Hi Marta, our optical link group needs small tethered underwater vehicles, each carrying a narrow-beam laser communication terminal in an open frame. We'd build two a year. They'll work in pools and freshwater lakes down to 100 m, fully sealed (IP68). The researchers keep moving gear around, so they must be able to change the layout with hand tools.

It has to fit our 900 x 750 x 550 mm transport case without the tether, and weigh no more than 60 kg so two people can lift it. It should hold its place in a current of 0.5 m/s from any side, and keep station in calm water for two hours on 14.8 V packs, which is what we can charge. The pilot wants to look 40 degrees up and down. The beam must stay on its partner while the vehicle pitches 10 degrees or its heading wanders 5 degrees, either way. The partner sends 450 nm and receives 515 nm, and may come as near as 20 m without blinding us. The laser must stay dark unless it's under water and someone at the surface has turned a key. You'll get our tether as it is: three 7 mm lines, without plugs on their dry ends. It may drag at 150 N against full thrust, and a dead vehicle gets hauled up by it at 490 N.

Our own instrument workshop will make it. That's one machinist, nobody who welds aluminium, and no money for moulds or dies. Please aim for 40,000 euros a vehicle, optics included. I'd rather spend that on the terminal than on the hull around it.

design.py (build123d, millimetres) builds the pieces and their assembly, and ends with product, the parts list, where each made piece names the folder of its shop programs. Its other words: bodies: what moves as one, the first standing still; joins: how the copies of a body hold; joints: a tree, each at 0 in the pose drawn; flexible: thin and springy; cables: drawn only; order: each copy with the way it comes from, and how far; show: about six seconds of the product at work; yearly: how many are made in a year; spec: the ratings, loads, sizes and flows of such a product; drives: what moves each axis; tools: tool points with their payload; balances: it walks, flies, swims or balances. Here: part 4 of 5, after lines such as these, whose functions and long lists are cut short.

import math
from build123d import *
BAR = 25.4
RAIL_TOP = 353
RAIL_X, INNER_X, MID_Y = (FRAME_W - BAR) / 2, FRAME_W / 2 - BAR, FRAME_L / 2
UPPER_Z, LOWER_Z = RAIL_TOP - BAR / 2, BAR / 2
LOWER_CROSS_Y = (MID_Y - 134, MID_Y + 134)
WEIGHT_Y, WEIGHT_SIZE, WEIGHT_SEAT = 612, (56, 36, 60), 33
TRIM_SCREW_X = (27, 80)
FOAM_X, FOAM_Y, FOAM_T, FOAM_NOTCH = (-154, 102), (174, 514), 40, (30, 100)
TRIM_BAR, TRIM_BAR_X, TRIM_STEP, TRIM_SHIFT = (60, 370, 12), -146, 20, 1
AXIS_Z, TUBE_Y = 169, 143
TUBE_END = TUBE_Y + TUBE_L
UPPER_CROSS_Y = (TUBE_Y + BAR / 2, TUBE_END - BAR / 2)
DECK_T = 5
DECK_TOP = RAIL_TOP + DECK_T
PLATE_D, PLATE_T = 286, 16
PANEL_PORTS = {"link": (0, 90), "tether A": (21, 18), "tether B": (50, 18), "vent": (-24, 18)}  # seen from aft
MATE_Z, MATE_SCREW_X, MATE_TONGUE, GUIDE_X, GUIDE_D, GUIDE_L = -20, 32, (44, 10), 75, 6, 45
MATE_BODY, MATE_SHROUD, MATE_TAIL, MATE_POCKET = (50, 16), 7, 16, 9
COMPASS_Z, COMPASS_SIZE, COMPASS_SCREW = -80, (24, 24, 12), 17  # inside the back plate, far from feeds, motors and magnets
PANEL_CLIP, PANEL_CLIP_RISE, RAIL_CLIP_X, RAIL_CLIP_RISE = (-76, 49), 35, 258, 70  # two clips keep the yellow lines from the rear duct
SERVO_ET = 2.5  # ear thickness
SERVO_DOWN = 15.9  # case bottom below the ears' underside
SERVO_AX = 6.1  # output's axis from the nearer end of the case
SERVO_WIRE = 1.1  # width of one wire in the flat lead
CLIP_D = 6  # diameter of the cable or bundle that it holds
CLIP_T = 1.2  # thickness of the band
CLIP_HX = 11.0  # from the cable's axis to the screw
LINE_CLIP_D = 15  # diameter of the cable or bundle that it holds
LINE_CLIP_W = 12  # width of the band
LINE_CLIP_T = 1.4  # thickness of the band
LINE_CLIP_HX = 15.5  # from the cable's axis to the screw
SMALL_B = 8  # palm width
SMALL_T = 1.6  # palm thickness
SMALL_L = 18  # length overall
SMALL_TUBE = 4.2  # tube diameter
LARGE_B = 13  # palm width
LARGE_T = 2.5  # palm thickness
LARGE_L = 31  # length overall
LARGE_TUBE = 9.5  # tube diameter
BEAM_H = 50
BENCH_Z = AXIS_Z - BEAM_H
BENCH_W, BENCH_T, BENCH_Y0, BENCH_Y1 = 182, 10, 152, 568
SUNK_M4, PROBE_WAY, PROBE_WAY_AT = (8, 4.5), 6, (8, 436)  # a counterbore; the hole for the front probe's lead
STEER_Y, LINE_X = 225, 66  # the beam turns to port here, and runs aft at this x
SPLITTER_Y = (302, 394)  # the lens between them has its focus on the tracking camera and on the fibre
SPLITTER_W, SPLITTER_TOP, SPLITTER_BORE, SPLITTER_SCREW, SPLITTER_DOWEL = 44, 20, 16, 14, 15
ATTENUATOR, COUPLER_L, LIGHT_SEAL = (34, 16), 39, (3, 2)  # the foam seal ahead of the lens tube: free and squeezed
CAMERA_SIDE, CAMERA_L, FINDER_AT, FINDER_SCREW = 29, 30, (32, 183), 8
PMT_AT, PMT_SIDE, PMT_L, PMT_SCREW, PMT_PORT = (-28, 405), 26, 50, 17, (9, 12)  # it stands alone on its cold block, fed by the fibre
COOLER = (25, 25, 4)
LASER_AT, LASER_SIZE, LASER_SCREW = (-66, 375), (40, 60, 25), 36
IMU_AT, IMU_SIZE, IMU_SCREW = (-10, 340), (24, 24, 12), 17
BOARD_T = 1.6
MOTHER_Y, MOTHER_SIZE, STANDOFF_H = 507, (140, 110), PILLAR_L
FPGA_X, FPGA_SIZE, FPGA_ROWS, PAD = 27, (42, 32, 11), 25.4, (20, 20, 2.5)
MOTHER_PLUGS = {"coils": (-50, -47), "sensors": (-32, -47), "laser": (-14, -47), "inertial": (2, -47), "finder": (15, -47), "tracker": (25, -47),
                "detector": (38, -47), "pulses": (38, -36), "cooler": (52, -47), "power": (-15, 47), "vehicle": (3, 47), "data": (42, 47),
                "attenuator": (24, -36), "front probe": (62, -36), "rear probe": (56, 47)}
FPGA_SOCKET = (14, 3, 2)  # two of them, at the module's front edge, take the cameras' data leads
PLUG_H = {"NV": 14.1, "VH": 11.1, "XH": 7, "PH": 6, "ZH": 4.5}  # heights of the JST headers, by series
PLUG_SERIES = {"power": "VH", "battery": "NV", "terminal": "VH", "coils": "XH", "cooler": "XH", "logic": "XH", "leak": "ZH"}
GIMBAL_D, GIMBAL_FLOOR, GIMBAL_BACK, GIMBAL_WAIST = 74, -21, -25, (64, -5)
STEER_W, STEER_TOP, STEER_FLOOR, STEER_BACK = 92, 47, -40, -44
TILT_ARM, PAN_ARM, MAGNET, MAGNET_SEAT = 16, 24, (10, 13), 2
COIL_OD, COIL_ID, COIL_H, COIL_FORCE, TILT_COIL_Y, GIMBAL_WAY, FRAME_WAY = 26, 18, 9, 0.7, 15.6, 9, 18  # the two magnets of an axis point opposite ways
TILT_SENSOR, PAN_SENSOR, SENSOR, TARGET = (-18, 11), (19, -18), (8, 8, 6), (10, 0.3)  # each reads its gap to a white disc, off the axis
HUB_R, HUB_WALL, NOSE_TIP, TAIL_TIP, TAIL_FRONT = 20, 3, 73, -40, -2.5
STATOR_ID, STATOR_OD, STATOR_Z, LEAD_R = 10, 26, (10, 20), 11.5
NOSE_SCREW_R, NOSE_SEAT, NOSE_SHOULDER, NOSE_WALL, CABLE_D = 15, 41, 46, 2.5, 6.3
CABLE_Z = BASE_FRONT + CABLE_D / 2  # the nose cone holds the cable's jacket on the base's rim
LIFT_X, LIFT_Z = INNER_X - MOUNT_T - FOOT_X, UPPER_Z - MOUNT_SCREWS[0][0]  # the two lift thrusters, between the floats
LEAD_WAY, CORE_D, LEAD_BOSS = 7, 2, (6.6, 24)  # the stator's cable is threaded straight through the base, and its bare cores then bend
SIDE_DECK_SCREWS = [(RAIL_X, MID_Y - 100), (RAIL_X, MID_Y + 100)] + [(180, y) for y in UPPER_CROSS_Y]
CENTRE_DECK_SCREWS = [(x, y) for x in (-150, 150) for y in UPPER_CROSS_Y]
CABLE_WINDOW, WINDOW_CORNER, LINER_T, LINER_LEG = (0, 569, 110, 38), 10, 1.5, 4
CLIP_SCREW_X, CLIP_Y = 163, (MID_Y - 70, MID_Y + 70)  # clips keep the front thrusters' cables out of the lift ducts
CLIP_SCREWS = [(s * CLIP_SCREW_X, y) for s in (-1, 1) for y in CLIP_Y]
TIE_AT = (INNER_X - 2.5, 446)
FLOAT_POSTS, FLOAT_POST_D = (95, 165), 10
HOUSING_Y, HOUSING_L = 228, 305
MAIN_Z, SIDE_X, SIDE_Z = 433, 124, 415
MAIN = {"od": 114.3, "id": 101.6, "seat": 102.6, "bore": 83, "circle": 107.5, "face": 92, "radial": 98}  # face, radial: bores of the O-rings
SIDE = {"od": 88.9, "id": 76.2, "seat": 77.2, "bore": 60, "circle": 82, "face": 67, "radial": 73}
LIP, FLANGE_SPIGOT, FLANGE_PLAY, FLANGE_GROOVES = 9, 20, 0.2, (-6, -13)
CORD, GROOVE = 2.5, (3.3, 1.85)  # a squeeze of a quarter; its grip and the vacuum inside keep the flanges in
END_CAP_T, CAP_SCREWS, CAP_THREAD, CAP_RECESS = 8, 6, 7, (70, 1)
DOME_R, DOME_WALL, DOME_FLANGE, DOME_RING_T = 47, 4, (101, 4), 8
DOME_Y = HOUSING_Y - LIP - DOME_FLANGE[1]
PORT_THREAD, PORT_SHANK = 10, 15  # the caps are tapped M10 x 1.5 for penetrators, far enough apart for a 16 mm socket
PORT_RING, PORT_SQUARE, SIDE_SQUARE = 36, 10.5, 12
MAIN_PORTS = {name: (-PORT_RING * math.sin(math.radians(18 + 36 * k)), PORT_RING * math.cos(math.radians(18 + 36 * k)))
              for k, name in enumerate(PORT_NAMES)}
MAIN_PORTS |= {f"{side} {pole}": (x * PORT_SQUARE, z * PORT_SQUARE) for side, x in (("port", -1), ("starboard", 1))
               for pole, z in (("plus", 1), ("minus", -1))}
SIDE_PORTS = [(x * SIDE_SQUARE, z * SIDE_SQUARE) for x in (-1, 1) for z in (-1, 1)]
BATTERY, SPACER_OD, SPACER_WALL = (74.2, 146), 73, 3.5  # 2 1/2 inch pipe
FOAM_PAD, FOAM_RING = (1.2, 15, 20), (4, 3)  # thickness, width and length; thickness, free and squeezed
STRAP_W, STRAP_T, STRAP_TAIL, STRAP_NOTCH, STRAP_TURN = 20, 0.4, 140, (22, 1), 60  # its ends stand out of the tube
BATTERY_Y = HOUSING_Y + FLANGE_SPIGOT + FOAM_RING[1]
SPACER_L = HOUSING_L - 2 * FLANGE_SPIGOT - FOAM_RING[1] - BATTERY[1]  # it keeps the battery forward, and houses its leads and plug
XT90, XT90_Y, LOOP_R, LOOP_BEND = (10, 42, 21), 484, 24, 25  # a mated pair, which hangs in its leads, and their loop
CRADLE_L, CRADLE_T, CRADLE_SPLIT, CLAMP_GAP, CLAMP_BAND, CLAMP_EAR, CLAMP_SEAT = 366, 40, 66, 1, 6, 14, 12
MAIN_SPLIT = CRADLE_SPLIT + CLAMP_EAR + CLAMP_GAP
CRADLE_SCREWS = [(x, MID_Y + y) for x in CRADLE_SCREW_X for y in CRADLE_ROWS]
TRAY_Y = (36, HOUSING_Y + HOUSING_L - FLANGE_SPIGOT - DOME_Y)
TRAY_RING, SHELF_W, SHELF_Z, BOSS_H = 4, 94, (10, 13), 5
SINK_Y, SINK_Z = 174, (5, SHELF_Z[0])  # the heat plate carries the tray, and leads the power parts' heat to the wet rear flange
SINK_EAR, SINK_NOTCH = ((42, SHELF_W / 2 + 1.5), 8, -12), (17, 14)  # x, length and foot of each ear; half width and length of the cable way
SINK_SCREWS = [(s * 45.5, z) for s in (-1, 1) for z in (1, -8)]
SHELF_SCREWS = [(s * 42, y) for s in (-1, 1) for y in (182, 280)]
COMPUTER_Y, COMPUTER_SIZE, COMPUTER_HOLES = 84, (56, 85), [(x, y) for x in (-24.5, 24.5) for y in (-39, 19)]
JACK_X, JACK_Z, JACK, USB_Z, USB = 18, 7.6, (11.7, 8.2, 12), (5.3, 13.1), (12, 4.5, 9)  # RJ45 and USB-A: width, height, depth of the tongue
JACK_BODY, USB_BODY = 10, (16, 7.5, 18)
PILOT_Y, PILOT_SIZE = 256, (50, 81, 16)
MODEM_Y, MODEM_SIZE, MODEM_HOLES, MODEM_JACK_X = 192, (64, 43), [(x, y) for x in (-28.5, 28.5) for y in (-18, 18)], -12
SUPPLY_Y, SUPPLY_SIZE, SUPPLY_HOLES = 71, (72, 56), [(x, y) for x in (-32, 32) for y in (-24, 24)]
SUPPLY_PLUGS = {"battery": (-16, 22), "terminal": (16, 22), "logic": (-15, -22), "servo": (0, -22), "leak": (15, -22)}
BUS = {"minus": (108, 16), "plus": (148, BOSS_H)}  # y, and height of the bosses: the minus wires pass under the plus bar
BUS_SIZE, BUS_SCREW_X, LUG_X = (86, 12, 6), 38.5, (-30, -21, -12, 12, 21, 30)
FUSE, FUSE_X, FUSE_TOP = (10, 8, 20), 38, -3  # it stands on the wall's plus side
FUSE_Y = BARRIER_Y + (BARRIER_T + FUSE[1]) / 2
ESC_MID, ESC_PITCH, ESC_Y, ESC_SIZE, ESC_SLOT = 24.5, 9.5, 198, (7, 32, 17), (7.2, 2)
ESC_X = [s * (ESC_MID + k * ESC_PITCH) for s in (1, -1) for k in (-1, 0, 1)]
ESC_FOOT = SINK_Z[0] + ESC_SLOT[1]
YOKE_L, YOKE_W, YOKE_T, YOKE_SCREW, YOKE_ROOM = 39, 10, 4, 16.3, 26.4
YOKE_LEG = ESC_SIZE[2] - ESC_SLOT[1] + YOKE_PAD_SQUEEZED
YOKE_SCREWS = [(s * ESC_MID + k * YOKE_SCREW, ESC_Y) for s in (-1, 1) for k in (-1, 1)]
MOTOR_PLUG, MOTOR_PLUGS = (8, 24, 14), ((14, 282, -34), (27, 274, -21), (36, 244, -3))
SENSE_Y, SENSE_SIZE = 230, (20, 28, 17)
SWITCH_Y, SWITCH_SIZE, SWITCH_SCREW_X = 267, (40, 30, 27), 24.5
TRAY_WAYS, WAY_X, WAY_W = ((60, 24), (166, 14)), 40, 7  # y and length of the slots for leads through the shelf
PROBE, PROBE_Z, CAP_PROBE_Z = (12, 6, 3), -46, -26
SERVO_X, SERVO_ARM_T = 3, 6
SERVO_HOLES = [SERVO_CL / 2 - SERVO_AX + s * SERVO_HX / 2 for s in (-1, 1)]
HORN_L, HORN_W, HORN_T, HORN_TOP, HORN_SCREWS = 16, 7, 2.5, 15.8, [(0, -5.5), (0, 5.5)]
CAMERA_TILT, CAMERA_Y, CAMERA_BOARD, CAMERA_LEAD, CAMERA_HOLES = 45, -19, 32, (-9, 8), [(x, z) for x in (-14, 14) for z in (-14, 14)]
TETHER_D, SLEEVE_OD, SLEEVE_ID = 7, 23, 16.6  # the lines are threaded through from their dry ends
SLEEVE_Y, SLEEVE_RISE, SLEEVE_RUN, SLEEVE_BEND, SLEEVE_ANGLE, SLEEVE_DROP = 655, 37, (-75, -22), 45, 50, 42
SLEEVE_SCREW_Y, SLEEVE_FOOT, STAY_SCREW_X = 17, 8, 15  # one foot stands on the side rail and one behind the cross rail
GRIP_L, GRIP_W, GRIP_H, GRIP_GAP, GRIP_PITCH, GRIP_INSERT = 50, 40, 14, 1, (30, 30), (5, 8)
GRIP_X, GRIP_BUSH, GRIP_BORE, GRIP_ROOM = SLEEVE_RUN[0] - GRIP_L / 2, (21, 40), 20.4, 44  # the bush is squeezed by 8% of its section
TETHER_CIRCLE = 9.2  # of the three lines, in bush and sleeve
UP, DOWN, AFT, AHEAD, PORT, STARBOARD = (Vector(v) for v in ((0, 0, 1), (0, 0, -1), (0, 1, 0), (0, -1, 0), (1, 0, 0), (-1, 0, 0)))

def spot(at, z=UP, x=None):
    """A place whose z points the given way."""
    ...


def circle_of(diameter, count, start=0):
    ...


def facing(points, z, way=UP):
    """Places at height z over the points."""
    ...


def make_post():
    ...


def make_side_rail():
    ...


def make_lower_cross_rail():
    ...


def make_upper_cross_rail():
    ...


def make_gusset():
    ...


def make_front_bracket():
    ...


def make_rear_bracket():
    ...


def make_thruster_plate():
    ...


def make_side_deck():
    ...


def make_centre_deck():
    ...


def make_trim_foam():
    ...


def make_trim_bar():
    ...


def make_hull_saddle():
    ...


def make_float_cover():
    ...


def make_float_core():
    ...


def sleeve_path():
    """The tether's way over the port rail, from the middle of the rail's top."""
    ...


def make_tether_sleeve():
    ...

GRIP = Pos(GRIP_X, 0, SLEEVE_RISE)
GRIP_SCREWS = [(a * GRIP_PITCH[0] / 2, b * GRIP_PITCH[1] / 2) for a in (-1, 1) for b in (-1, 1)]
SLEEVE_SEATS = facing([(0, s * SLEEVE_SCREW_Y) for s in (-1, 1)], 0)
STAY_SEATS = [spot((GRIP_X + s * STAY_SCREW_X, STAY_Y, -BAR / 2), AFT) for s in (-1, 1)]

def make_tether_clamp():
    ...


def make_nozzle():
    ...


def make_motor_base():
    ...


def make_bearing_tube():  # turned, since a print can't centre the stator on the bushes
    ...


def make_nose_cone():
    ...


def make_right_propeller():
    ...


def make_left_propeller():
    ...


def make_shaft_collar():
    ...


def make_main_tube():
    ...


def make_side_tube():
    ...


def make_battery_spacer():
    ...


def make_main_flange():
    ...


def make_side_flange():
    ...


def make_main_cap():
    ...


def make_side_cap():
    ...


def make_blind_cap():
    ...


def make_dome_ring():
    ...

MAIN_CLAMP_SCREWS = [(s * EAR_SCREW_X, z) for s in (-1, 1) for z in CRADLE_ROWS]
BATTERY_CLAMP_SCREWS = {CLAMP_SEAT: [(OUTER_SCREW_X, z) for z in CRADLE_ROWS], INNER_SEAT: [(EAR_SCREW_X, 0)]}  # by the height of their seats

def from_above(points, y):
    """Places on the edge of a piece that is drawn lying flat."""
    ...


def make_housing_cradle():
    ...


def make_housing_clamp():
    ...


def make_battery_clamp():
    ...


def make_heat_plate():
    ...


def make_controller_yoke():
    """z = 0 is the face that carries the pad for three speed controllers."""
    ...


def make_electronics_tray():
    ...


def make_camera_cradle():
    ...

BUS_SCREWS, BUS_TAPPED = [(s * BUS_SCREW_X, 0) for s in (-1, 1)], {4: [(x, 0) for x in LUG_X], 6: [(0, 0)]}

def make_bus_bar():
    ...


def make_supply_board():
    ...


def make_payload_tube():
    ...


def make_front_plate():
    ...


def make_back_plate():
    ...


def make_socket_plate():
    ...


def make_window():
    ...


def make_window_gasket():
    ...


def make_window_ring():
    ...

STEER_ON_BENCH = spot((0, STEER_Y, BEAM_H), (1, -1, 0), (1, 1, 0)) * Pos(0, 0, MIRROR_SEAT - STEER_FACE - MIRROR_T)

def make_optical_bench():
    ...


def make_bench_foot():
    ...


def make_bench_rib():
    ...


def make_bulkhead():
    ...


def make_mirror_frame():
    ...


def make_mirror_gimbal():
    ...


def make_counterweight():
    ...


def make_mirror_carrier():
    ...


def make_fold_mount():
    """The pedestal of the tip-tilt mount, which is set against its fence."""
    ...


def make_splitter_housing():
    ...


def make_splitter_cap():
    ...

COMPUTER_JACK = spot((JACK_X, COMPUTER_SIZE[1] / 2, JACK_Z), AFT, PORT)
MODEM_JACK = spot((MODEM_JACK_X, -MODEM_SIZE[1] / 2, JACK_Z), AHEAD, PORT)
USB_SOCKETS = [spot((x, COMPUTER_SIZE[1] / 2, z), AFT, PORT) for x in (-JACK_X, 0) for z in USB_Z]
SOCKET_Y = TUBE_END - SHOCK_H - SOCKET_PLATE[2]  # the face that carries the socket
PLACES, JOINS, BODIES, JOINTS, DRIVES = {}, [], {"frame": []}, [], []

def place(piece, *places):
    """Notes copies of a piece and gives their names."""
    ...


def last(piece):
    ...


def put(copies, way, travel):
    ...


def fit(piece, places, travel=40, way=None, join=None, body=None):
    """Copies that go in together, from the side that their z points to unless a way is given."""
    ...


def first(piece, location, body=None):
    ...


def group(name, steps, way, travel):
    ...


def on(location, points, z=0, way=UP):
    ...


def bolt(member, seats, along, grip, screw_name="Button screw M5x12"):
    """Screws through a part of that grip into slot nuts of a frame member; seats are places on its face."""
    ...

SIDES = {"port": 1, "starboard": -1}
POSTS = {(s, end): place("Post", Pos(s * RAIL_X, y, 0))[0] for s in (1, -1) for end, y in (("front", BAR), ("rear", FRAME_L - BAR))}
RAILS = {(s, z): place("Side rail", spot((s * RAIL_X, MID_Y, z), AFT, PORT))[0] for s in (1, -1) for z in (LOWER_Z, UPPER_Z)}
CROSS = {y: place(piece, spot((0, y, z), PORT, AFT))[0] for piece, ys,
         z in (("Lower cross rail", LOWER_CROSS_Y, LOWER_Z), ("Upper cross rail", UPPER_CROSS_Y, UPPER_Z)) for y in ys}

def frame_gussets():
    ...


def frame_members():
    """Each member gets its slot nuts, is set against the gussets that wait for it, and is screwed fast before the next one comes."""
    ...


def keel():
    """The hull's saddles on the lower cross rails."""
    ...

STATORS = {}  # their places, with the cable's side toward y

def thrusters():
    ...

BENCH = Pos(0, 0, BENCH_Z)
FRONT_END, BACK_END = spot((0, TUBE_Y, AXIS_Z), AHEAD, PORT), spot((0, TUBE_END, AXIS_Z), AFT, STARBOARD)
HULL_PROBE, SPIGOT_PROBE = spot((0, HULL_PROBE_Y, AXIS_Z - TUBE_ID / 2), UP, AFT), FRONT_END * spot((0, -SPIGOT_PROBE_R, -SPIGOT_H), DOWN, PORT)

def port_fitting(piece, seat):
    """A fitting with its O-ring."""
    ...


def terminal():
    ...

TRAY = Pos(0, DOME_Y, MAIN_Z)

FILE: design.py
def electronics():
    """Thermal paste lies under the switch, the controllers and the heat plate's ears."""
    top, under = SHELF_Z[1], SHELF_Z[0]
    steps = fit("Heat plate", TRAY, 20, AHEAD)
    steps += fit("Socket screw M3x14", [TRAY * spot((x, TRAY_Y[1] - SINK_EAR[1], z), AHEAD) for x, z in SINK_SCREWS], 20)
    steps += fit("Leak probe", TRAY * spot((0, TRAY_Y[1], PROBE_Z), AHEAD, PORT), 10, join=("Main flange", "glue"))
    steps += fit("Speed controller", on(TRAY, [(x, ESC_Y) for x in ESC_X], ESC_FOOT, DOWN))
    for seat in on(TRAY, [(s * ESC_MID, ESC_Y) for s in (-1, 1)], SINK_Z[0] - YOKE_LEG, DOWN):
        yoke = first("Controller yoke", seat) + fit("Yoke pad", seat * spot((0, 0, 0), DOWN, PORT), 25, join=("Controller yoke", "glue"))
        steps += group(last("Controller yoke").lower(), yoke, DOWN, 40)
    steps += fit("Socket screw M3x25", on(TRAY, YOKE_SCREWS, SINK_Z[0] - YOKE_LEG - YOKE_T, DOWN), 30)
    switch = on(TRAY, [(0, SWITCH_Y)], SINK_Z[0], DOWN)[0]
    steps += fit("Power switch", switch) + fit("Socket screw M3x8", on(switch, [(s * SWITCH_SCREW_X, 0) for s in (-1, 1)], 4), 35)
    steps += fit("Power sense module", on(TRAY, [(0, SENSE_Y)], SINK_Z[0], DOWN), join=("Heat plate", "glue"))
    steps += fit("Electronics tray", TRAY) + fit("Socket screw M3x8", on(TRAY, SHELF_SCREWS, top), 20)
    computer, modem = (TRAY * Pos(0, y, top + BOSS_H) for y in (COMPUTER_Y, MODEM_Y))
    for piece, at, screws in (("Computer", computer, COMPUTER_HOLES), ("Tether modem", modem, MODEM_HOLES)):
        steps += fit(piece, at) + fit("Tapping screw 2.2x6.5", on(at, screws, BOARD_T), 25)
    steps += fit("Autopilot", TRAY * Pos(0, PILOT_Y, top), join=("Electronics tray", "glue"))
    steps += fit("Network plug", modem * MODEM_JACK, JACK[2] + 2) + fit("Network plug", computer * COMPUTER_JACK, JACK[2] + 2)
    steps += fit("USB plug", [computer * socket for socket in USB_SOCKETS[:2]], USB[2] + 2)
    at = TRAY * spot((0, SUPPLY_Y, under - BOSS_H), DOWN, STARBOARD)
    steps += fit("Supply board", at) + fit("Tapping screw 2.9x9.5", on(at, SUPPLY_HOLES, BOARD_T), 25)
    for y, high in BUS.values():
        at = on(TRAY, [(0, y)], under - high, DOWN)[0]
        steps += fit("Bus bar", at) + fit("Tapping screw 2.9x13", on(at, BUS_SCREWS, BUS_SIZE[2]), 25)
        for d, lug, palm, screw_name in ((4, "Small lug", SMALL_T, "Button screw M4x6"), (6, "Large lug", LARGE_T, "Button screw M6x8")):
            seats = [seat * Rot(0, 0, -90) for seat in on(at, BUS_TAPPED[d], BUS_SIZE[2])]
            steps += fit(lug, seats, 15) + fit(screw_name, [seat * Pos(0, 0, palm) for seat in seats], 15)
    steps += fit("Lead fuse", on(TRAY, [(FUSE_X, FUSE_Y)], FUSE_TOP, DOWN), 20, join=("Electronics tray", "glue"))
    steps += fit("Motor plug", [TRAY * Pos(s * x, y, z - MOTOR_PLUG[2] / 2) for s in (1, -1) for x, y, z in MOTOR_PLUGS], 12, DOWN)
    servo = TRAY * spot((SERVO_X, 0, 0), PORT, AHEAD)
    unit = place("Servo case", servo) + fit("Servo output", servo, body="camera")[0]["put"]
    steps += put(unit, PORT, 30) + fit("Tapping screw 2x8", on(servo, [(-y, 0) for y in SERVO_HOLES], SERVO_ET), 20)
    steps += fit("Servo horn", servo, 15, body="camera") + fit("Socket screw M2x5", servo * Pos(0, 0, HORN_TOP), 15, body="camera")
    steps += fit("Camera cradle", TRAY, 40, PORT, body="camera") + fit("Socket screw M2x4", on(servo, HORN_SCREWS, HORN_TOP + 2), 15, body="camera")
    camera = TRAY * spot((0, CAMERA_Y, 0), AHEAD, PORT)
    steps += fit("Pilot camera", camera, 15, body="camera") + fit("Tapping screw 2.2x6.5", on(camera, CAMERA_HOLES, BOARD_T), 25, body="camera")
    JOINTS.append({"name": "camera tilt", "type": "hinge", "on": "frame", "moves": "camera", "at": list(TRAY.position), "axis": [1, 0, 0],
                   "range": [-CAMERA_TILT, CAMERA_TILT]})
    DRIVES.append({"joint": "camera tilt", "by": unit, "rated": 0.06, "peak": 0.18, "speed": 600})
    return steps


def sealed_flange(kind, at):
    steps = first(f"{kind} flange", at)
    for z in FLANGE_GROOVES:
        steps += fit(f"{kind} bore O-ring", at * spot((0, 0, z), DOWN), 25)
    return steps + fit(f"{kind} face O-ring", at * Pos(0, 0, LIP - GROOVE[1] / 2), 20)


def fittings(x):
    """What stands in each port of the rear cap of the housing at x. A battery's leads leave on the inboard side, its leak probe's outboard."""
    if x:
        return [("Penetrator" if across * x > 0 else "Vent plug" if up > 0 else "Bulkhead connector", (across, up)) for across, up in SIDE_PORTS]
    special = {"stop": "Stop switch", "depth": "Depth sensor", "tether": "Bulkhead connector", "link": "Bulkhead connector"}
    return [(special.get(name, "Penetrator"), point) for name, point in MAIN_PORTS.items()]


def housing_ends(x, z):
    return spot((x, HOUSING_Y, z), AHEAD, PORT), spot((x, HOUSING_Y + HOUSING_L, z), AFT, STARBOARD)


def housing_kind(x):
    return ("Side", SIDE) if x else ("Main", MAIN)


def closed_tube(name, x, z):
    """A tube with its front end closed."""
    (kind, size), (front, _) = housing_kind(x), housing_ends(x, z)
    steps = first(f"{kind} tube", front * Pos(0, 0, -HOUSING_L))
    wrap = place(f"{kind} wrap", spot((x, MID_Y + CRADLE_T / 2, z), AHEAD))
    JOINS.append([*wrap, last(f"{kind} tube"), "glue"])
    steps += [{"put": wrap, "in_place": "wound"}]
    end = sealed_flange(kind, front)
    if x:
        end += fit("Foam ring", front * spot((0, 0, -FLANGE_SPIGOT), DOWN), 10, join=("Side flange", "glue"))
    face = front * Pos(0, 0, LIP)
    end += fit("Blind cap", face, 20) if x else fit("Dome", face, 60) + fit("Dome ring", face, 60)
    end += fit("Socket screw M3x14", on(face, circle_of(size["circle"], CAP_SCREWS), END_CAP_T if x else DOME_RING_T), 25)
    return steps + group(f"{name} front end", end, AHEAD, 80)


def rear_end(name, x, z):
    """Flange and cap, with the tray if it is the main one. The leads are drawn through their glands and plugged in while it lies open."""
    (kind, size), (_, rear) = housing_kind(x), housing_ends(x, z)
    steps = sealed_flange(kind, rear) + ([] if x else electronics())
    cap = first(f"{kind} cap", rear * Pos(0, 0, LIP))
    for piece, point in fittings(x):
        cap += port_fitting(piece, on(rear, [point], LIP + END_CAP_T)[0])
    if x:
        cap += fit("Leak probe", on(rear, [(0, CAP_PROBE_Z)], LIP, DOWN), 10, join=("Side cap", "glue"))
    return steps + group(f"{name} cap", cap, AFT, 20) + fit("Socket screw M3x14", on(rear, circle_of(size["circle"], CAP_SCREWS), LIP + END_CAP_T), 25)


def battery_housing(name, s, cradle):
    """The tube is clamped, and then loaded from aft."""
    x, clamp = s * SIDE_X, cradle * Rot(0, 0 if s > 0 else 180, 0)
    steps = group(f"{name} housing", closed_tube(name, x, SIDE_Z), UP, 80) + fit("Battery clamp", clamp, 80, UP)
    JOINS.append([last("Side wrap"), last("Battery clamp"), "clamp"])
    for (seat, points), piece in zip(BATTERY_CLAMP_SCREWS.items(), ("Socket screw M5x25", "Socket screw M5x20")):
        steps += fit(piece, [clamp * hole for hole in from_above(points, CRADLE_SPLIT + seat)], 70)
    cell = spot((x, BATTERY_Y + BATTERY[1], SIDE_Z), AHEAD, PORT) * Rot(0, 0, STRAP_TURN)
    pack = first("Battery", cell) + fit("Pull strap", cell, BATTERY[1] + STRAP_TAIL + 10, join=("Battery", "glue"))
    for angle in (90, 210, 330):
        pads = [cell * Rot(0, 0, angle) * Pos(0, 0, height) for height in (10, BATTERY[1] - 10 - FOAM_PAD[2])]
        pack += fit("Foam pad", pads, 10, Plane(pads[0]).x_dir, ("Battery", "glue"))
    steps += group(f"{name} pack", pack, AFT, HOUSING_L) + fit("Battery spacer", cell * Pos(0, 0, -SPACER_L), HOUSING_L / 2, AFT)
    steps += fit("Battery plug", Pos(x - s * LOOP_R, XT90_Y, SIDE_Z - XT90[2] / 2), 80, AFT)
    return steps + group(f"{name} rear end", rear_end(name, x, SIDE_Z), AFT, 40)


def main_housing(cradle):
    """The tray stays with the rear end and its harness: the tube slides over it from ahead, and the whole is laid in the cradle."""
    own = rear_end("main", 0, MAIN_Z) + group("main tube", closed_tube("main", 0, MAIN_Z), AHEAD, HOUSING_L + 80)
    steps = group("main housing", own, UP, 55) + fit("Housing clamp", cradle, 80, UP)
    JOINS.append([last("Main wrap"), last("Housing clamp"), "clamp"])
    return steps + fit("Socket screw M5x40", [cradle * hole for hole in from_above(MAIN_CLAMP_SCREWS, MAIN_SPLIT + CLAMP_SEAT)], 70)


def deck_screws(points):
    steps = []
    for x, y in points:
        member, along = (CROSS[y], PORT) if y in CROSS else (RAILS[round(x / RAIL_X), UPPER_Z], AFT)
        steps += bolt(member, [Pos(x, y, RAIL_TOP)], along, DECK_T)
    return [{**steps[0], "put": [step["put"][0] for step in steps]}]


def topside():
    steps = []
    for side, s in SIDES.items():
        deck = first("Side deck", Pos(0, 0, RAIL_TOP) if s > 0 else Pos(0, 0, DECK_TOP) * Rot(0, 180, 0))
        for turn in (0, 180):
            at = Pos(s * LIFT_X, MID_Y, DECK_TOP) * Rot(0, 0, turn)
            deck += fit("Float core", at, 20) + fit("Float cover", at, 80)
            deck += fit("Tapping screw 4.2x19", on(at, [(0, y) for y in FLOAT_POSTS], -DECK_T, DOWN), 30)
        steps += group(f"{side} deck", deck, UP, 60) + deck_screws([(s * x, y) for x, y in SIDE_DECK_SCREWS])
    cradle = spot((0, MID_Y, DECK_TOP), AHEAD, PORT)
    deck = first("Centre deck", Pos(0, 0, RAIL_TOP)) + fit("Housing cradle", cradle, 20, UP)
    deck += fit("Button screw M5x25", facing(CRADLE_SCREWS, RAIL_TOP, DOWN), 35)
    deck += fit("Trim foam", Pos(0, 0, RAIL_TOP - FOAM_T), 20, DOWN, ("Centre deck", "glue"))
    deck += [{"put": place("Edge liner", Pos(*CABLE_WINDOW[:2], RAIL_TOP)), "in_place": "wound"}]  # pushed on along the edge
    clips = [spot((x + math.copysign(CLIP_HX, x), y, RAIL_TOP), DOWN, STARBOARD * math.copysign(1, x)) for x, y in CLIP_SCREWS]
    legs = 2 * CLIP_T + 0.2
    steps += group("centre deck", deck, UP, 100) + deck_screws(CENTRE_DECK_SCREWS)
    steps += fit("Cable clip", clips, 15) + fit("Washer M4", facing(CLIP_SCREWS, RAIL_TOP - legs, DOWN), 10)
    steps += fit("Button screw M4x8", facing(CLIP_SCREWS, RAIL_TOP - legs - 0.8, DOWN), 15)
    for side, s in SIDES.items():
        steps += battery_housing(f"{side} battery", s, cradle)
    return steps + main_housing(cradle)


SLEEVE = Pos(RAIL_X, SLEEVE_Y, RAIL_TOP)
# The screws of the two line clips; the yellow lines run along each one's y
LINE_CLIPS = [BACK_END * Pos(*PANEL_CLIP, PLATE_T) * Rot(0, 0, 90 - PANEL_CLIP_RISE),
              spot((RAIL_CLIP_X, TUBE_END, UPPER_Z), AFT, STARBOARD) * Rot(0, 0, 270 - RAIL_CLIP_RISE)]


def rigging():
    grip = SLEEVE * GRIP
    steps = fit("Tether sleeve", SLEEVE)
    for member, seats, along in ((RAILS[1, UPPER_Z], SLEEVE_SEATS, AFT), (CROSS[UPPER_CROSS_Y[1]], STAY_SEATS, PORT)):
        steps += fit("Washer M5", [SLEEVE * seat * Pos(0, 0, SLEEVE_FOOT) for seat in seats], 10)
        steps += bolt(member, [SLEEVE * seat for seat in seats], along, SLEEVE_FOOT + 1, "Button screw M5x16")
    steps += fit("Insert M4", on(grip, GRIP_SCREWS), 15, join=("Tether sleeve", "press"))  # melted in
    steps += fit("Tether bush", grip * spot(STARBOARD * GRIP_BUSH[1] / 2, PORT, AFT), 25, UP)
    steps += fit("Tether clamp", grip, 25) + fit("Socket screw M4x20", on(grip, GRIP_SCREWS, GRIP_H), 30)
    JOINS.append([last("Tether bush"), last("Tether clamp"), "clamp"])
    legs = 2 * LINE_CLIP_T + 0.2
    steps += fit("Line clip", [seat * Pos(-LINE_CLIP_HX, 0, 0) for seat in LINE_CLIPS], 25)
    steps += fit("Washer M5", [seat * Pos(0, 0, legs) for seat in LINE_CLIPS], 10)
    steps += fit("Button screw M5x12", LINE_CLIPS[0] * Pos(0, 0, legs + 1), 25)
    steps += bolt(CROSS[UPPER_CROSS_Y[1]], LINE_CLIPS[1:], PORT, legs + 1, "Button screw M5x10")
    steps += fit("Trim bar", Pos(TRIM_BAR_X, MID_Y + TRIM_SHIFT * TRIM_STEP, BAR + TRIM_BAR[2] / 2), 20)
    for y in LOWER_CROSS_Y:
        steps += fit("Washer M5", Pos(TRIM_BAR_X, y, BAR + TRIM_BAR[2]), 10)
        steps += bolt(CROSS[y], [Pos(TRIM_BAR_X, y, BAR)], PORT, TRIM_BAR[2] + 1, "Socket screw M5x20")
    at = Pos(RAIL_X, WEIGHT_Y, BAR)
    steps += fit("Trim weight", at) + bolt(RAILS[1, LOWER_Z], [at], AFT, WEIGHT_SEAT, "Socket screw M5x40")
    seats = [spot((x, LOWER_CROSS_Y[0] - BAR / 2, LOWER_Z), AHEAD) for x in TRIM_SCREW_X]
    steps += fit("Trim washer", seats, 10) + bolt(CROSS[LOWER_CROSS_Y[0]], seats, PORT, 5)
    JOINS.append([*place("Cable tie", Pos(0, TIE_AT[1], 0)), "Side deck-1", "linked"])  # drawn tight through the deck and round the rail
    return steps + [{"put": [last("Cable tie")], "in_place": "tied"}]


frame_gussets()
FITTING_OUT = keel() + thrusters() + terminal() + topside() + rigging()
ORDER = frame_members() + FITTING_OUT


CABLES = []
SHEATH, RED, GREY, YELLOW, ORANGE = "black rubber", "#b02a22 rubber", "#8a8d90 rubber", "#f0d040 rubber", "#f0a868 rubber"
BLUE_CORE, WHITE, GREEN = "#20489a rubber", "#e8e8e8 rubber", "#2f6b4a rubber"


def rounded(corners, radius):
    """Points and directions along a polyline whose corners are rounded, to that radius where there is room."""
    corners = [Vector(c) for c in corners]
    legs = [b - a for a, b in zip(corners, corners[1:])]
    turns = [0] + [math.tan(math.radians(max(a.get_angle(b), 0.01)) / 2) for a, b in zip(legs, legs[1:])] + [0]
    way = [(corners[0], legs[0].normalized())]
    for k in range(1, len(legs)):
        r = min(radius, legs[k - 1].length / (turns[k - 1] + turns[k]), legs[k].length / (turns[k] + turns[k + 1]))
        way += [(corners[k] + leg.normalized() * side * r * turns[k], leg.normalized()) for side, leg in ((-1, legs[k - 1]), (1, legs[k]))]
    way.append((corners[-1], legs[-1].normalized()))
    return [a for a, b in zip(way, way[1:]) if (a[0] - b[0]).length > 0.5] + way[-1:]


def lay(d, finish, way, moving=(None, 0)):
    """moving names the body that carries the first so many points."""
    CABLES.append({"d": d, "finish": finish, "through": [[moving[0] if k < moving[1] else "frame", [round(v, 2) for v in point],
                                                          [round(v, 3) for v in heading]]
                                                          for k, (point, heading) in enumerate(way)]})


def cable(d, finish, *corners, bend=10, moving=(None, 0)):
    lay(d, finish, rounded(corners, bend * d), moving)


def s_bend(start, end):
    """Two equal arcs between points that the cable passes along y."""
    start, end = Vector(start), Vector(end)
    along = AFT * math.copysign(1, end.Y - start.Y)
    chord = (end - start).normalized()
    return [(start, along), ((start + end) / 2, chord * 2 * chord.dot(along) - along), (end, along)]


def pair(d, apart, *corners, moving=(None, 0)):
    """A red and a black wire, so far apart."""
    for s, finish in ((1, RED), (-1, SHEATH)):
        cable(d, finish, *[Vector(c) + Vector(apart) * s / 2 for c in corners], moving=moving)


def tray(x, y, z):
    return Vector(x, DOME_Y + y, MAIN_Z + z)


def bench(x, y, z):
    return Vector(x, y, BENCH_Z + z)


CAP_Y = HOUSING_Y + HOUSING_L + LIP + END_CAP_T
SHANK_Y, PLUG_L = CAP_Y - PORT_SHANK, 40
ESC_FRONT, ESC_REAR, ESC_Z = ESC_Y - ESC_SIZE[1] / 2, ESC_Y + ESC_SIZE[1] / 2, ESC_FOOT - ESC_SIZE[2] / 2
SWITCH_FRONT, SWITCH_REAR, SWITCH_Z = SWITCH_Y - SWITCH_SIZE[1] / 2, SWITCH_Y + SWITCH_SIZE[1] / 2, {"plus": -1, "minus": -14}
FEED_D, PACK_LEAD_D = 9.3, 5.5
TIED = (RAIL_X, RAIL_TOP - BAR - CABLE_D / 2 - 0.3)


def cap_port(name, y):
    """A point on the axis of one of the main cap's fittings."""
    x, z = MAIN_PORTS[name]
    return Vector(-x, y, MAIN_Z + z)


def plug_height(name):
    return PLUG_H[PLUG_SERIES.get(name, "PH")]


def supply_plug(name, z=None):
    x, y = SUPPLY_PLUGS[name]
    return tray(-x, SUPPLY_Y + y, SHELF_Z[0] - BOSS_H - BOARD_T - plug_height(name) if z is None else z)

def thruster_cables():
    """From each speed controller through the main cap, down the deck's window and under the deck to its stator."""
    for side, s in SIDES.items():
        def at(x, y, z):
            return Vector(s * x, y, z)

        names = (f"front {side}", f"{side} lift", f"rear {side}")
        front, lift, rear = ((STATORS[name] * Pos(0, HUB_R - NOSE_WALL, CABLE_Z)).position for name in names)
        clipped = [at(CLIP_SCREW_X + CLIP_HX, y, RAIL_TOP - CLIP_T - CLIP_D / 2) for y in (CLIP_Y[1] + 45, CLIP_Y[0] - 42)]
        hank = [at(262, 470, 284), at(300, 365, 282), at(TIED[0], 365, TIED[1]), at(TIED[0], 570, TIED[1]), at(312, 632, 316), at(274, 632, 300),
                at(280, 520, 301)]  # spare length
        runs = [(23, [at(12, 570, 314), at(150, 552, 314), at(174, 520, 330), *clipped, at(245, 215, 302), at(245, 170, 296), at(247, 128, 308),
                      front + UP * 125, front]),
                (24, [at(28, 568, 328), at(170, 562, 326), *(hank if s > 0 else []), lift + AFT * (50 if s > 0 else 110), lift]),
                (34, [at(42, 576, 328), at(150, 584, 318), at(205, 650, 318), at(243, 697, 328), rear + UP * 25, rear])]
        for esc_x, (x, y, z), name, (straight, run) in zip(ESC_X, MOTOR_PLUGS, names, runs):
            esc, ahead, behind = tray(s * esc_x, ESC_REAR, ESC_Z), tray(s * x, y - MOTOR_PLUG[1] / 2, z), tray(s * x, y + MOTOR_PLUG[1] / 2, z)
            lay(CABLE_D, SHEATH, s_bend(esc, ahead))
            lay(CABLE_D, SHEATH, s_bend(behind, cap_port(name, SHANK_Y))
                + rounded([cap_port(name, CAP_Y + 14), cap_port(name, CAP_Y + 14 + straight), *run], 10 * CABLE_D))


def stator_cores():
    """Each stator's three cores rise side by side through the base, and close up into the jacket at the nose cone's wall."""
    for at in STATORS.values():
        for k, finish in ((-1, BLUE_CORE), (0, WHITE), (1, GREEN)):
            z = CABLE_Z + (-0.6 if k else 1.2)
            corners = [(k * (CORE_D + 0.1), LEAD_R, LEAD_BOSS[1]), (k * CORE_D, LEAD_R, z), (k * CORE_D / 2, HUB_R - NOSE_WALL, z)]
            cable(CORE_D, finish, *[(at * Pos(*corner)).position for corner in corners])


def service_loop(x, off):
    """One turn round the inside of the spacer, from the pack to its plug; off is the core's distance from the pair's middle."""
    start, end, turn = BATTERY_Y + BATTERY[1], XT90_Y - XT90[1] / 2, 2 * math.pi * LOOP_R
    middle, inboard = (start + end) / 2 - off, -math.copysign(1, x)
    flat = FilletPolyline((off, start), (off, middle), (turn + off, middle), (turn + off, end), radius=LOOP_BEND)
    way = []
    for k in range(15):
        point, heading = flat @ (k / 14), flat % (k / 14)
        cos, sin = math.cos(point.X / LOOP_R), math.sin(point.X / LOOP_R)
        way.append((Vector(x + inboard * LOOP_R * cos, point.Y, SIDE_Z + LOOP_R * sin), Vector(-inboard * sin * heading.X, heading.Y, cos * heading.X)))
    return way


def battery_cables():
    """Each pole is a single core of 8 mm2: battery, plug, two penetrators, power switch. The bow outside lets a rear flange draw back."""
    for side, s in SIDES.items():
        for pole, up, finish in (("plus", 1, RED), ("minus", -1, SHEATH)):
            name, off = f"{side} {pole}", up * XT90[2] / 4
            lay(PACK_LEAD_D, finish, service_loop(s * SIDE_X, off))
            gland = Vector(s * (SIDE_X - SIDE_SQUARE), SHANK_Y, SIDE_Z + up * SIDE_SQUARE)
            bow = rounded([gland + AFT * 29, (gland.X, CAP_Y + 105, gland.Z), cap_port(name, CAP_Y + 105), cap_port(name, CAP_Y + 14)], 10 * CABLE_D)
            switch = tray(s * PORT_SQUARE, SWITCH_REAR, SWITCH_Z[pole])
            lay(CABLE_D, SHEATH, s_bend((s * (SIDE_X - LOOP_R), XT90_Y + XT90[1] / 2, SIDE_Z + off), gland) + bow + s_bend(cap_port(name, SHANK_Y), switch))


def battery_probe_leads():
    """Each battery tube's probe plugs into a tail of the link cable's moulded plug, whose spare pair goes on to the leak alarm."""
    for s, y, rise in ((1, 622, 50), (-1, 614, 42)):
        x, z = s * (SIDE_X + SIDE_SQUARE), SIDE_Z - SIDE_SQUARE
        probe, link = Vector(s * SIDE_X, CAP_Y - END_CAP_T - PROBE[2], SIDE_Z + CAP_PROBE_Z), cap_port("link", CAP_Y + PLUG_L - 10)
        pair(1, (1.5 * s, 0, -1.5), probe, (probe.X, SHANK_Y - 9, probe.Z), (x, SHANK_Y - 9, z), (x, SHANK_Y, z))
        end = link + Vector(6, 0, 2.5 * s)
        cable(3.5, SHEATH, (x, CAP_Y + PLUG_L, z), (x, y, z), (x - 12 * s, y, 376), (rise, y, 376), (rise, y, end.Z), end + Vector(rise - end.X, 12, 0), end,
              bend=5)
    link, (front, _), _ = cap_port("link", SHANK_Y) + UP * 3, *TRAY_WAYS
    cable(1.4, GREY, link, link + AHEAD * 22, tray(38.5, 270, 27), tray(38.5, front + 1, 27), tray(38.5, front + 1, -24),
          supply_plug("leak", -24) + PORT * 4.5, supply_plug("leak") + PORT * 4.5, bend=4)


def bus_wires():
    """Lugs take the feeds from the switch and the wires to the speed controllers; the supply board's pair is soldered on."""
    for pole, finish, esc_z in (("plus", RED, -1), ("minus", SHEATH, -7)):
        y, face = BUS[pole][0], SHELF_Z[0] - BUS[pole][1] - BUS_SIZE[2]
        feed_z = face - LARGE_TUBE / 2
        stops = [y + LARGE_L - LARGE_B / 2, *([SENSE_Y + s * SENSE_SIZE[1] / 2 for s in (-1, 1)] if pole == "plus" else []), SWITCH_FRONT]
        for start, end in zip(stops[::2], stops[1::2]):
            cable(FEED_D, finish, tray(0, start, feed_z), tray(0, end, feed_z))
        for x, esc_x in zip(LUG_X, sorted(ESC_X)):
            lug = tray(x, y + SMALL_L - SMALL_B / 2, face - SMALL_TUBE / 2)
            passed = [] if pole == "plus" else [(lug, AFT)]
            lay(3, finish, passed + s_bend((x, max(lug.Y, DOME_Y + ESC_FRONT - 22), lug.Z), tray(esc_x, ESC_FRONT, esc_z)))
    x, y, z, plug = FUSE_X, FUSE_Y, FUSE_TOP - FUSE[2] - 7, supply_plug("battery")
    bar_y, bar_z = BUS["plus"][0] - BUS_SIZE[1] / 2, SHELF_Z[0] - BUS["plus"][1] - 1.5
    cable(2, RED, tray(x, bar_y, bar_z), tray(x, y, bar_z), tray(x, y, FUSE_TOP))
    cable(2, RED, tray(x, y, FUSE_TOP - FUSE[2]), tray(x, y, z), (32, plug.Y + 10, MAIN_Z + z), (plug.X + 2, plug.Y, MAIN_Z + z), plug + PORT * 2)
    bar = tray(7.2, BUS["minus"][0] - 4, SHELF_Z[0] - BUS["minus"][1] - BUS_SIZE[2])
    cable(2, SHEATH, bar, (bar.X, bar.Y, MAIN_Z + z), (plug.X - 2, plug.Y, MAIN_Z + z), plug - PORT * 2)


def control_leads():
    top, pilot_x, (front, _), (middle, _) = SHELF_Z[1] + BOSS_H + BOARD_T, PILOT_SIZE[0] / 2, *TRAY_WAYS
    for n, x in enumerate(ESC_X):  # the speed controllers' pulses
        s, k = math.copysign(1, x), n % 3
        y, low, lane = middle - 4 + 2 * k, -22 + 2 * k, 18.2 - 1.6 * k
        cable(1.4, GREY, tray(x, ESC_Y - 10, ESC_FOOT - ESC_SIZE[2]), tray(x, ESC_Y - 10, low), tray(s * 38, y, low), tray(s * 38, y, lane),
              tray(s * 34.5, MODEM_Y, lane), tray(s * 34.5, PILOT_Y - 30, lane), tray(s * pilot_x, PILOT_Y - 30, lane), bend=4)
    logic = supply_plug("logic")
    pair(1.6, (0, 2, 0), logic + PORT * 2, supply_plug("logic", -13) + PORT * 2, tray(38.5, front - 6, -13), tray(38.5, front - 6, 26),
         tray(20, front - 6, 26), tray(20, front - 6, top))
    pair(1.4, (1.4, 1.4, -1.4), logic - PORT * 2, supply_plug("logic", -18) - PORT * 2, tray(42, front - 1, -18), tray(42, front - 1, 17),
         tray(43, 110, 18), tray(43, MODEM_Y - 6, 19), tray(37, MODEM_Y - 6, 20.6), tray(31, MODEM_Y - 6, 20.6))
    for k, name in enumerate(("leak", "servo")):  # the alarm to the autopilot, and its pulses for the servo
        ends, lane = [supply_plug(name, z) - PORT * 3 for z in (None, -11 - 4 * k)], 19 + 2 * k
        cable(1.4, GREY, *ends, tray(-41, front - 3 * k, -11 - 4 * k), tray(-41, front - 3 * k, lane), tray(-41, PILOT_Y - 10, lane),
              tray(-pilot_x, PILOT_Y - 10, lane), bend=4)
    for k, finish in ((-1, RED), (0, SHEATH), (1, ORANGE)):
        x, z, plug = SERVO_X + 4 - SERVO_DOWN, k * SERVO_WIRE, supply_plug("servo") + PORT * (1 - 2 * k)
        cable(SERVO_WIRE, finish, tray(x, -SERVO_AX, z), tray(x, -10, z), tray(-17, -10, z), tray(-17, 20, z), tray(plug.X - 6, 34, -14),
              (plug.X, plug.Y, MAIN_Z - 14), plug)
    pair(1, PORT * 2, tray(0, TRAY_Y[1] - PROBE[2], PROBE_Z), tray(0, 270, PROBE_Z), tray(-12, 200, -40),
         supply_plug("leak", -40) + PORT * 2, supply_plug("leak") + PORT * 2)
    cable(2, GREY, tray(-7, SENSE_Y - 6, SINK_Z[0] - SENSE_SIZE[2]), tray(-7, SENSE_Y - 6, -26), tray(-30, middle + 8, -27), tray(-42, middle + 1, -18),
          tray(-42, middle + 1, 9), tray(-43.5, middle + 4, 18), tray(-44, PILOT_Y, 17.5), tray(-pilot_x, PILOT_Y, 17.5), bend=4)  # amps and volts
    mouth, (x, z) = COMPUTER_Y + COMPUTER_SIZE[1] / 2, CAMERA_LEAD
    side, usb_y, (lower, upper) = -JACK_X - USB_BODY[0] / 2, mouth + USB_BODY[2] - 5, (SHELF_Z[1] + BOSS_H + height for height in USB_Z)
    cable(2, SHEATH, tray(x, CAMERA_Y, z), tray(x, -10.5, z), tray(-26, -10.5, z), tray(-26, 14, z), tray(-22, 22, 27), tray(-33, 60, upper),
          tray(-33, usb_y, upper), tray(side, usb_y, upper), moving=("camera", 3))
    cable(3, SHEATH, tray(side, usb_y, lower), tray(-37, usb_y, lower), tray(-37, PILOT_Y - 20, lower), tray(-pilot_x, PILOT_Y - 20, lower))
    z = SHELF_Z[1] + BOSS_H + JACK_Z
    start, end = mouth + JACK_BODY, MODEM_Y - MODEM_SIZE[1] / 2 - JACK_BODY
    cable(3, GREY, tray(JACK_X, start, z), tray(JACK_X, (start + end) / 2, z), tray(MODEM_JACK_X, (start + end) / 2, z), tray(MODEM_JACK_X, end, z))
    cable(3, ORANGE, cap_port("tether", SHANK_Y), cap_port("tether", DOME_Y + 280), tray(-12, MODEM_Y + 40, 40), tray(-12, MODEM_Y + 16, 40),
          tray(-12, MODEM_Y + 16, top + 10))
    cable(2, GREY, cap_port("depth", SHANK_Y), cap_port("depth", SHANK_Y - 14), tray(-33, PILOT_Y + 30, 30), tray(-34, PILOT_Y + 2, 20),
          tray(-pilot_x, PILOT_Y + 2, 20))
    pair(1.4, PORT * 2, cap_port("stop", SHANK_Y), cap_port("stop", SHANK_Y - 14), tray(-18, TRAY_Y[1] + 6, -7), tray(-18, SWITCH_REAR, -7))
    link = cap_port("link", SHANK_Y)
    cable(2, GREY, link + STARBOARD * 2.5, link + STARBOARD * 2.5 + AHEAD * 12, tray(16, TRAY_Y[1] + 6, 22), tray(16, PILOT_Y + PILOT_SIZE[1] / 2, 22))  # CAN
    cable(3.5, YELLOW, supply_plug("terminal"), supply_plug("terminal", -30), tray(26, front + 12, -30), tray(38.5, front + 7, -14),
          tray(38.5, front + 7, 24), tray(39, 270, 24), link + PORT + AHEAD * 22, link + PORT, bend=3.5)


def panel_port(name, out):
    """A point on the axis of one of the back plate's connectors, so far out from its wet face."""
    return (BACK_END * Pos(*PANEL_PORTS[name], PLATE_T + out)).position


def terminal_leads():
    board = STANDOFF_H + BOARD_T

    def plug(name, rise, dx=0):
        """Two corners: over one of the motherboard's plugs, and on it."""
        x, y = MOTHER_PLUGS[name]
        return bench(x + dx, MOTHER_Y + y, rise), bench(x + dx, MOTHER_Y + y, board + plug_height(name))

    mate_y, mate_top, mate_bottom = SOCKET_Y + 10, *[AXIS_Z + MATE_Z + s * MATE_BODY[1] / 2 for s in (1, -1)]
    for name, x in (("link", 8), ("tether A", -4), ("tether B", -14)):
        corner = panel_port(name, mate_y - TUBE_END - PLATE_T)
        cable(3.5, YELLOW, panel_port(name, -PORT_SHANK), corner, (x, mate_y, mate_top + 12), (x, mate_y, mate_top))
    top, probe = AXIS_Z + COMPASS_Z + COMPASS_SIZE[1] / 2, (HULL_PROBE * Pos(0, 0, PROBE[2])).position
    cable(2, GREY, (4, mate_y + 3, top), (4, mate_y + 3, top + 10), (14, mate_y, top + 20), (4, mate_y, mate_bottom - 10), (4, mate_y, mate_bottom))
    pair(1, AFT * 2, probe, probe + UP * 8, (-28, mate_y, probe.Z + 14), (-28, mate_y, top + 10), (-10, mate_y, mate_bottom - 10),
         (-10, mate_y, mate_bottom))
    probe, (x, y), under = (SPIGOT_PROBE * Pos(0, 0, PROBE[2])).position, PROBE_WAY_AT, -BENCH_T - 1.5
    pair(1, (1.5, -1.5, 0), probe, probe + AFT * 22, bench(x, 205, under), bench(x, y - 25, under), bench(x, y - 10, under - 8), bench(x, y, under - 8),
         bench(x, y, 6), bench(x + 12, 448, 6), bench(60, 448, 6), bench(60, 448, 25), *plug("front probe", 25))
    pair(1, (1.2, 1.2, 0), bench(20, BENCH_Y1 - 1, 27), bench(20, BENCH_Y1 - 8, 26), bench(48, BENCH_Y1 - 8, 26), *plug("rear probe", 26))
    pair(2.2, STARBOARD * 4, bench(MOTHER_PLUGS["power"][0], BENCH_Y1 - 1, 32), *plug("power", 32))
    cable(2, GREY, bench(MOTHER_PLUGS["vehicle"][0], BENCH_Y1 - 1, 30), *plug("vehicle", 30))
    cable(3, GREY, bench(16, BENCH_Y1 - 1, 31), bench(16, MOTHER_Y + MOTHER_PLUGS["data"][1], 31), *plug("data", 31))
    mirror, gimbal, frame = BENCH * STEER_ON_BENCH, GIMBAL_FLOOR + 4, STEER_FLOOR + 4
    leads = [("coils", True, [(6, s * 4, gimbal), (2, s * 1.2, gimbal)]) for s in (-1, 1)]
    leads += [("sensors", True, [(TILT_SENSOR[0], TILT_SENSOR[1] - SENSOR[1] / 2, gimbal), (TILT_SENSOR[0], 0, gimbal), (-2.5, 0, gimbal)])]
    leads += [("coils", False, [(s * (PAN_ARM - COIL_OD / 2), 0, frame), (s * 6.5, 0, frame)]) for s in (-1, 1)]
    leads += [("sensors", False, [(PAN_SENSOR[0] - SENSOR[0] / 2, PAN_SENSOR[1], frame), (0, PAN_SENSOR[1], frame), (0, -6.5, frame)])]
    for (name, tilt, points), rise in zip(leads, (32, 44, 41, 35, 38, 29)):
        (x, y, _), carried = points[-1], ("gimbal", 2 * len(points) - 1 if tilt else 0)
        way = [(mirror * Pos(*point)).position for point in (*points, (x, y, STEER_BACK - 14))]
        way += [bench(x - 56, 325, BEAM_H + y - 4), bench(x - 56, 400, rise), bench(x - 56, 440, rise), *plug(name, rise, 2 if tilt else -2)]
        if name == "coils":
            pair(0.8, (-2, 0, -1), *way, moving=carried)
        else:
            cable(1.2, GREY, *way, moving=carried)
    laser_x, laser_y = LASER_AT
    cable(2.5, SHEATH, bench(laser_x + 12, laser_y + LASER_SIZE[1] / 2, 16), bench(laser_x + 12, 434, 16), bench(-30, 444, 26), *plug("laser", 26))
    cable(2, YELLOW, bench(laser_x, laser_y - LASER_SIZE[1] / 2, 19), bench(laser_x, 325, 19), bench(-32, SPLITTER_Y[0], 24),
          bench(-8, SPLITTER_Y[0], BEAM_H), bench(LINE_X - SPLITTER_W / 2 - 26, SPLITTER_Y[0], BEAM_H))  # fibre
    cable(2, GREY, bench(*IMU_AT, IMU_SIZE[2]), bench(*IMU_AT, 22), bench(-4, 380, 22), bench(-2, 440, 25), *plug("inertial", 26))
    back, socket_y, socket_z = LINE_X - SPLITTER_W / 2 - CAMERA_L, MOTHER_Y - FPGA_SIZE[1] / 2, board + 7 + BOARD_T + FPGA_SOCKET[2] / 2
    finder_y = FINDER_AT[1] + CAMERA_L / 2
    cable(3, SHEATH, bench(back, SPLITTER_Y[1] + 6, BEAM_H), bench(back - 11, SPLITTER_Y[1] + 6, BEAM_H), bench(3, 432, 44), *plug("tracker", 42))
    cable(3, SHEATH, bench(38, finder_y, 6), bench(38, 400, 6), bench(20, 432, 30), *plug("finder", 30))
    for s, way in ((-1, [bench(back, SPLITTER_Y[1] - 6, BEAM_H), bench(back - 20, SPLITTER_Y[1] - 6, BEAM_H), bench(-6, 440, 44), bench(-18, 465, 40)]),
                   (1, [bench(38, finder_y, 14), bench(38, 380, 14), bench(-4, 440, 36), bench(-8, 468, 34)])):  # the cameras' data
        x = s * FPGA_SIZE[0] / 4 - FPGA_X
        cable(2, GREY, *way, bench(x, socket_y - 9, socket_z), bench(x, socket_y, socket_z))
    (x, y), cell_y = PMT_AT, SPLITTER_Y[0] + (SPLITTER_W + ATTENUATOR[1]) / 2
    for name, z in (("detector", BEAM_H + 3), ("pulses", BEAM_H + 9)):  # its supply, and a coaxial lead
        cable(2.5, SHEATH, bench(x + 9, y + PMT_L / 2, z), bench(x + 9, y + PMT_L / 2 + 15, z), *plug(name, z))
    fibre = [bench(LINE_X, SPLITTER_Y[1] + SPLITTER_W / 2 + COUPLER_L, BEAM_H), bench(x, y + PMT_L / 2 + PMT_PORT[1], BEAM_H)]
    cable(3, SHEATH, fibre[0], *[(end.X, MOTHER_Y - 7, end.Z) for end in fibre], fibre[1], bend=13)  # 0.2 core, in a light-tight jacket
    cable(2.5, SHEATH, bench(LINE_X - ATTENUATOR[0] / 2, cell_y, BEAM_H), bench(31, cell_y, BEAM_H), bench(31, cell_y + 25, 28), bench(31, 440, 28),
          bench(31, 462, 32), *plug("attenuator", 32))
    pair(1.4, (1.5, -1.5, 0), bench(x + COOLER[0] / 2, y + 8, 2), bench(25, y + 8, 2), bench(52, 430, 2), bench(52, 442, 2), bench(52, 442, 29),
         *plug("cooler", 29))


TETHER_HANG = [(384, 642, 294), (420, 612, 232), (464, 555, 150), (505, 468, 74), (541, 368, 26), (574, 259, 10), (610, 130, 10)]
TETHER_LAY, TETHER_TWIST = 190, (TETHER_CIRCLE / 2, 5.5)  # pitch of the twist; its radius in the sleeve and outside


def tether():
    """Three lines, twisted together: two run to the terminal and one to the vehicle's modem."""
    sleeve = sleeve_path().moved(SLEEVE)
    hang = Edge.make_spline([sleeve @ 1, *map(Vector, TETHER_HANG)],
                            tangents=[sleeve % 1, (Vector(TETHER_HANG[-1]) - Vector(TETHER_HANG[-2])).normalized()])
    count = round(4 * hang.length / TETHER_LAY)

    def clipped(clip, across, along):
        """A point of one of the two lines that lie side by side in a clip, so far along its axis."""
        return (clip * Pos(across * TETHER_D / 2 - LINE_CLIP_HX, along, LINE_CLIP_T + LINE_CLIP_D / 2)).position

    panel, rail = LINE_CLIPS
    ends = [(ORANGE, [cap_port("tether", CAP_Y + PLUG_L), cap_port("tether", CAP_Y + 140), (75, 715, 430), (105, 678, 396)])]
    for name, side, out, bow, slant, top in (("tether B", -1, 82, (46, 170), (174, 644, 248), 394), ("tether A", 1, 68, (28, 178), (165, 644, 262), 386)):
        turn, held = panel_port(name, out), LINE_CLIP_W / 2
        way = [panel_port(name, PLUG_L), turn, (bow[0], turn.Y, bow[1]), *[clipped(panel, side, y) for y in (-50 - 5 * side, -held, held, 35)], slant]
        ends += [(YELLOW, way + [clipped(rail, -side, y) for y in (32, held, -held, 5 * side - 48)] + [(200, 606, top), (150, 606, top)])]
    for k, (finish, start) in enumerate(ends):
        def strand(path, t, turned, radius):
            heading = path % t
            across = (AFT - heading * heading.dot(AFT) if path is sleeve else heading.cross(UP)).normalized()
            out = (across * math.copysign(1, across.dot(AFT + PORT))).rotate(Axis((0, 0, 0), heading), 120 * k + turned)
            return path @ t + out * radius, (heading + heading.cross(out) * (2 * math.pi * radius / TETHER_LAY if turned else 0)).normalized()

        inside = [strand(sleeve, t / 4, 0, TETHER_TWIST[0]) for t in range(5)]
        twisted = [strand(hang, n / count, 90 * n, TETHER_TWIST[1]) for n in range(1, count + 1)]
        lay(TETHER_D, finish, rounded([*start, inside[0][0] + STARBOARD * (GRIP_L + 30), inside[0][0]], 10 * TETHER_D) + inside[1:] + twisted)
    cable(TETHER_D, YELLOW, cap_port("link", CAP_Y + PLUG_L), cap_port("link", CAP_Y + 125), (45, 700, 400), (95, 690, 345), (80, 690, 280), (25, 735, 280),
          panel_port("link", 70), panel_port("link", PLUG_L))


thruster_cables()
stator_cores()
battery_cables()
battery_probe_leads()
bus_wires()
control_leads()
terminal_leads()
tether()


def copies(piece, shape):
    return [location * shape for location in PLACES[piece]]


if __name__ == "__main__":
    assembly = Compound(children=[
        *copies("Post", make_post()),  # Post
        *copies("Side rail", make_side_rail()),  # Side rail
        *copies("Lower cross rail", make_lower_cross_rail()),  # Lower cross rail
        *copies("Upper cross rail", make_upper_cross_rail()),  # Upper cross rail
        *copies("Gusset", make_gusset()),  # Gusset
        *copies("Front bracket", make_front_bracket()),  # Front bracket
        *copies("Rear bracket", make_rear_bracket()),  # Rear bracket
        *copies("Thruster plate", make_thruster_plate()),  # Thruster plate
        *copies("Side deck", make_side_deck()),  # Side deck
        *copies("Centre deck", make_centre_deck()),  # Centre deck
        *copies("Float cover", make_float_cover()),  # Float cover
        *copies("Float core", make_float_core()),  # Float core
        *copies("Trim foam", make_trim_foam()),  # Trim foam
        *copies("Hull saddle", make_hull_saddle()),  # Hull saddle
        *copies("Tether sleeve", make_tether_sleeve()),  # Tether sleeve
        *copies("Tether clamp", make_tether_clamp()),  # Tether clamp
        *copies("Nozzle", make_nozzle()),  # Nozzle
        *copies("Motor base", make_motor_base()),  # Motor base
        *copies("Bearing tube", make_bearing_tube()),  # Bearing tube
        *copies("Nose cone", make_nose_cone()),  # Nose cone
        *copies("Right propeller", make_right_propeller()),  # Right propeller
        *copies("Left propeller", make_left_propeller()),  # Left propeller
        *copies("Shaft collar", make_shaft_collar()),  # Shaft collar
        *copies("Main tube", make_main_tube()),  # Main tube
        *copies("Side tube", make_side_tube()),  # Side tube
        *copies("Battery spacer", make_battery_spacer()),  # Battery spacer
        *copies("Main flange", make_main_flange()),  # Main flange
        *copies("Side flange", make_side_flange()),  # Side flange
        *copies("Main cap", make_main_cap()),  # Main cap
        *copies("Side cap", make_side_cap()),  # Side cap
        *copies("Blind cap", make_blind_cap()),  # Blind cap
        *copies("Dome ring", make_dome_ring()),  # Dome ring
        *copies("Housing cradle", make_housing_cradle()),  # Housing cradle
        *copies("Housing clamp", make_housing_clamp()),  # Housing clamp
        *copies("Battery clamp", make_battery_clamp()),  # Battery clamp
        *copies("Electronics tray", make_electronics_tray()),  # Electronics tray
        *copies("Heat plate", make_heat_plate()),  # Heat plate
        *copies("Controller yoke", make_controller_yoke()),  # Controller yoke
        *copies("Camera cradle", make_camera_cradle()),  # Camera cradle
        *copies("Bus bar", make_bus_bar()),  # Bus bar
        *copies("Supply board", make_supply_board()),  # Supply board
        *copies("Payload tube", make_payload_tube()),  # Payload tube
        *copies("Front plate", make_front_plate()),  # Front plate
        *copies("Back plate", make_back_plate()),  # Back plate
        *copies("Socket plate", make_socket_plate()),  # Socket plate
        *copies("Window", make_window()),  # Window
        *copies("Window gasket", make_window_gasket()),  # Window gasket
        *copies("Window ring", make_window_ring()),  # Window ring
        *copies("Optical bench", make_optical_bench()),  # Optical bench
        *copies("Trim bar", make_trim_bar()),  # Trim bar
        *copies("Bench foot", make_bench_foot()),  # Bench foot
        *copies("Bench rib", make_bench_rib()),  # Bench rib
        *copies("Bulkhead", make_bulkhead()),  # Bulkhead
        *copies("Mirror frame", make_mirror_frame()),  # Mirror frame
        *copies("Mirror gimbal", make_mirror_gimbal()),  # Mirror gimbal
        *copies("Counterweight", make_counterweight()),  # Counterweight
        *copies("Mirror carrier", make_mirror_carrier()),  # Mirror carrier
        *copies("Fold mount", make_fold_mount()),  # Fold mount
        *copies("Splitter housing", make_splitter_housing()),  # Splitter housing
        *copies("Splitter cap", make_splitter_cap()),  # Splitter cap
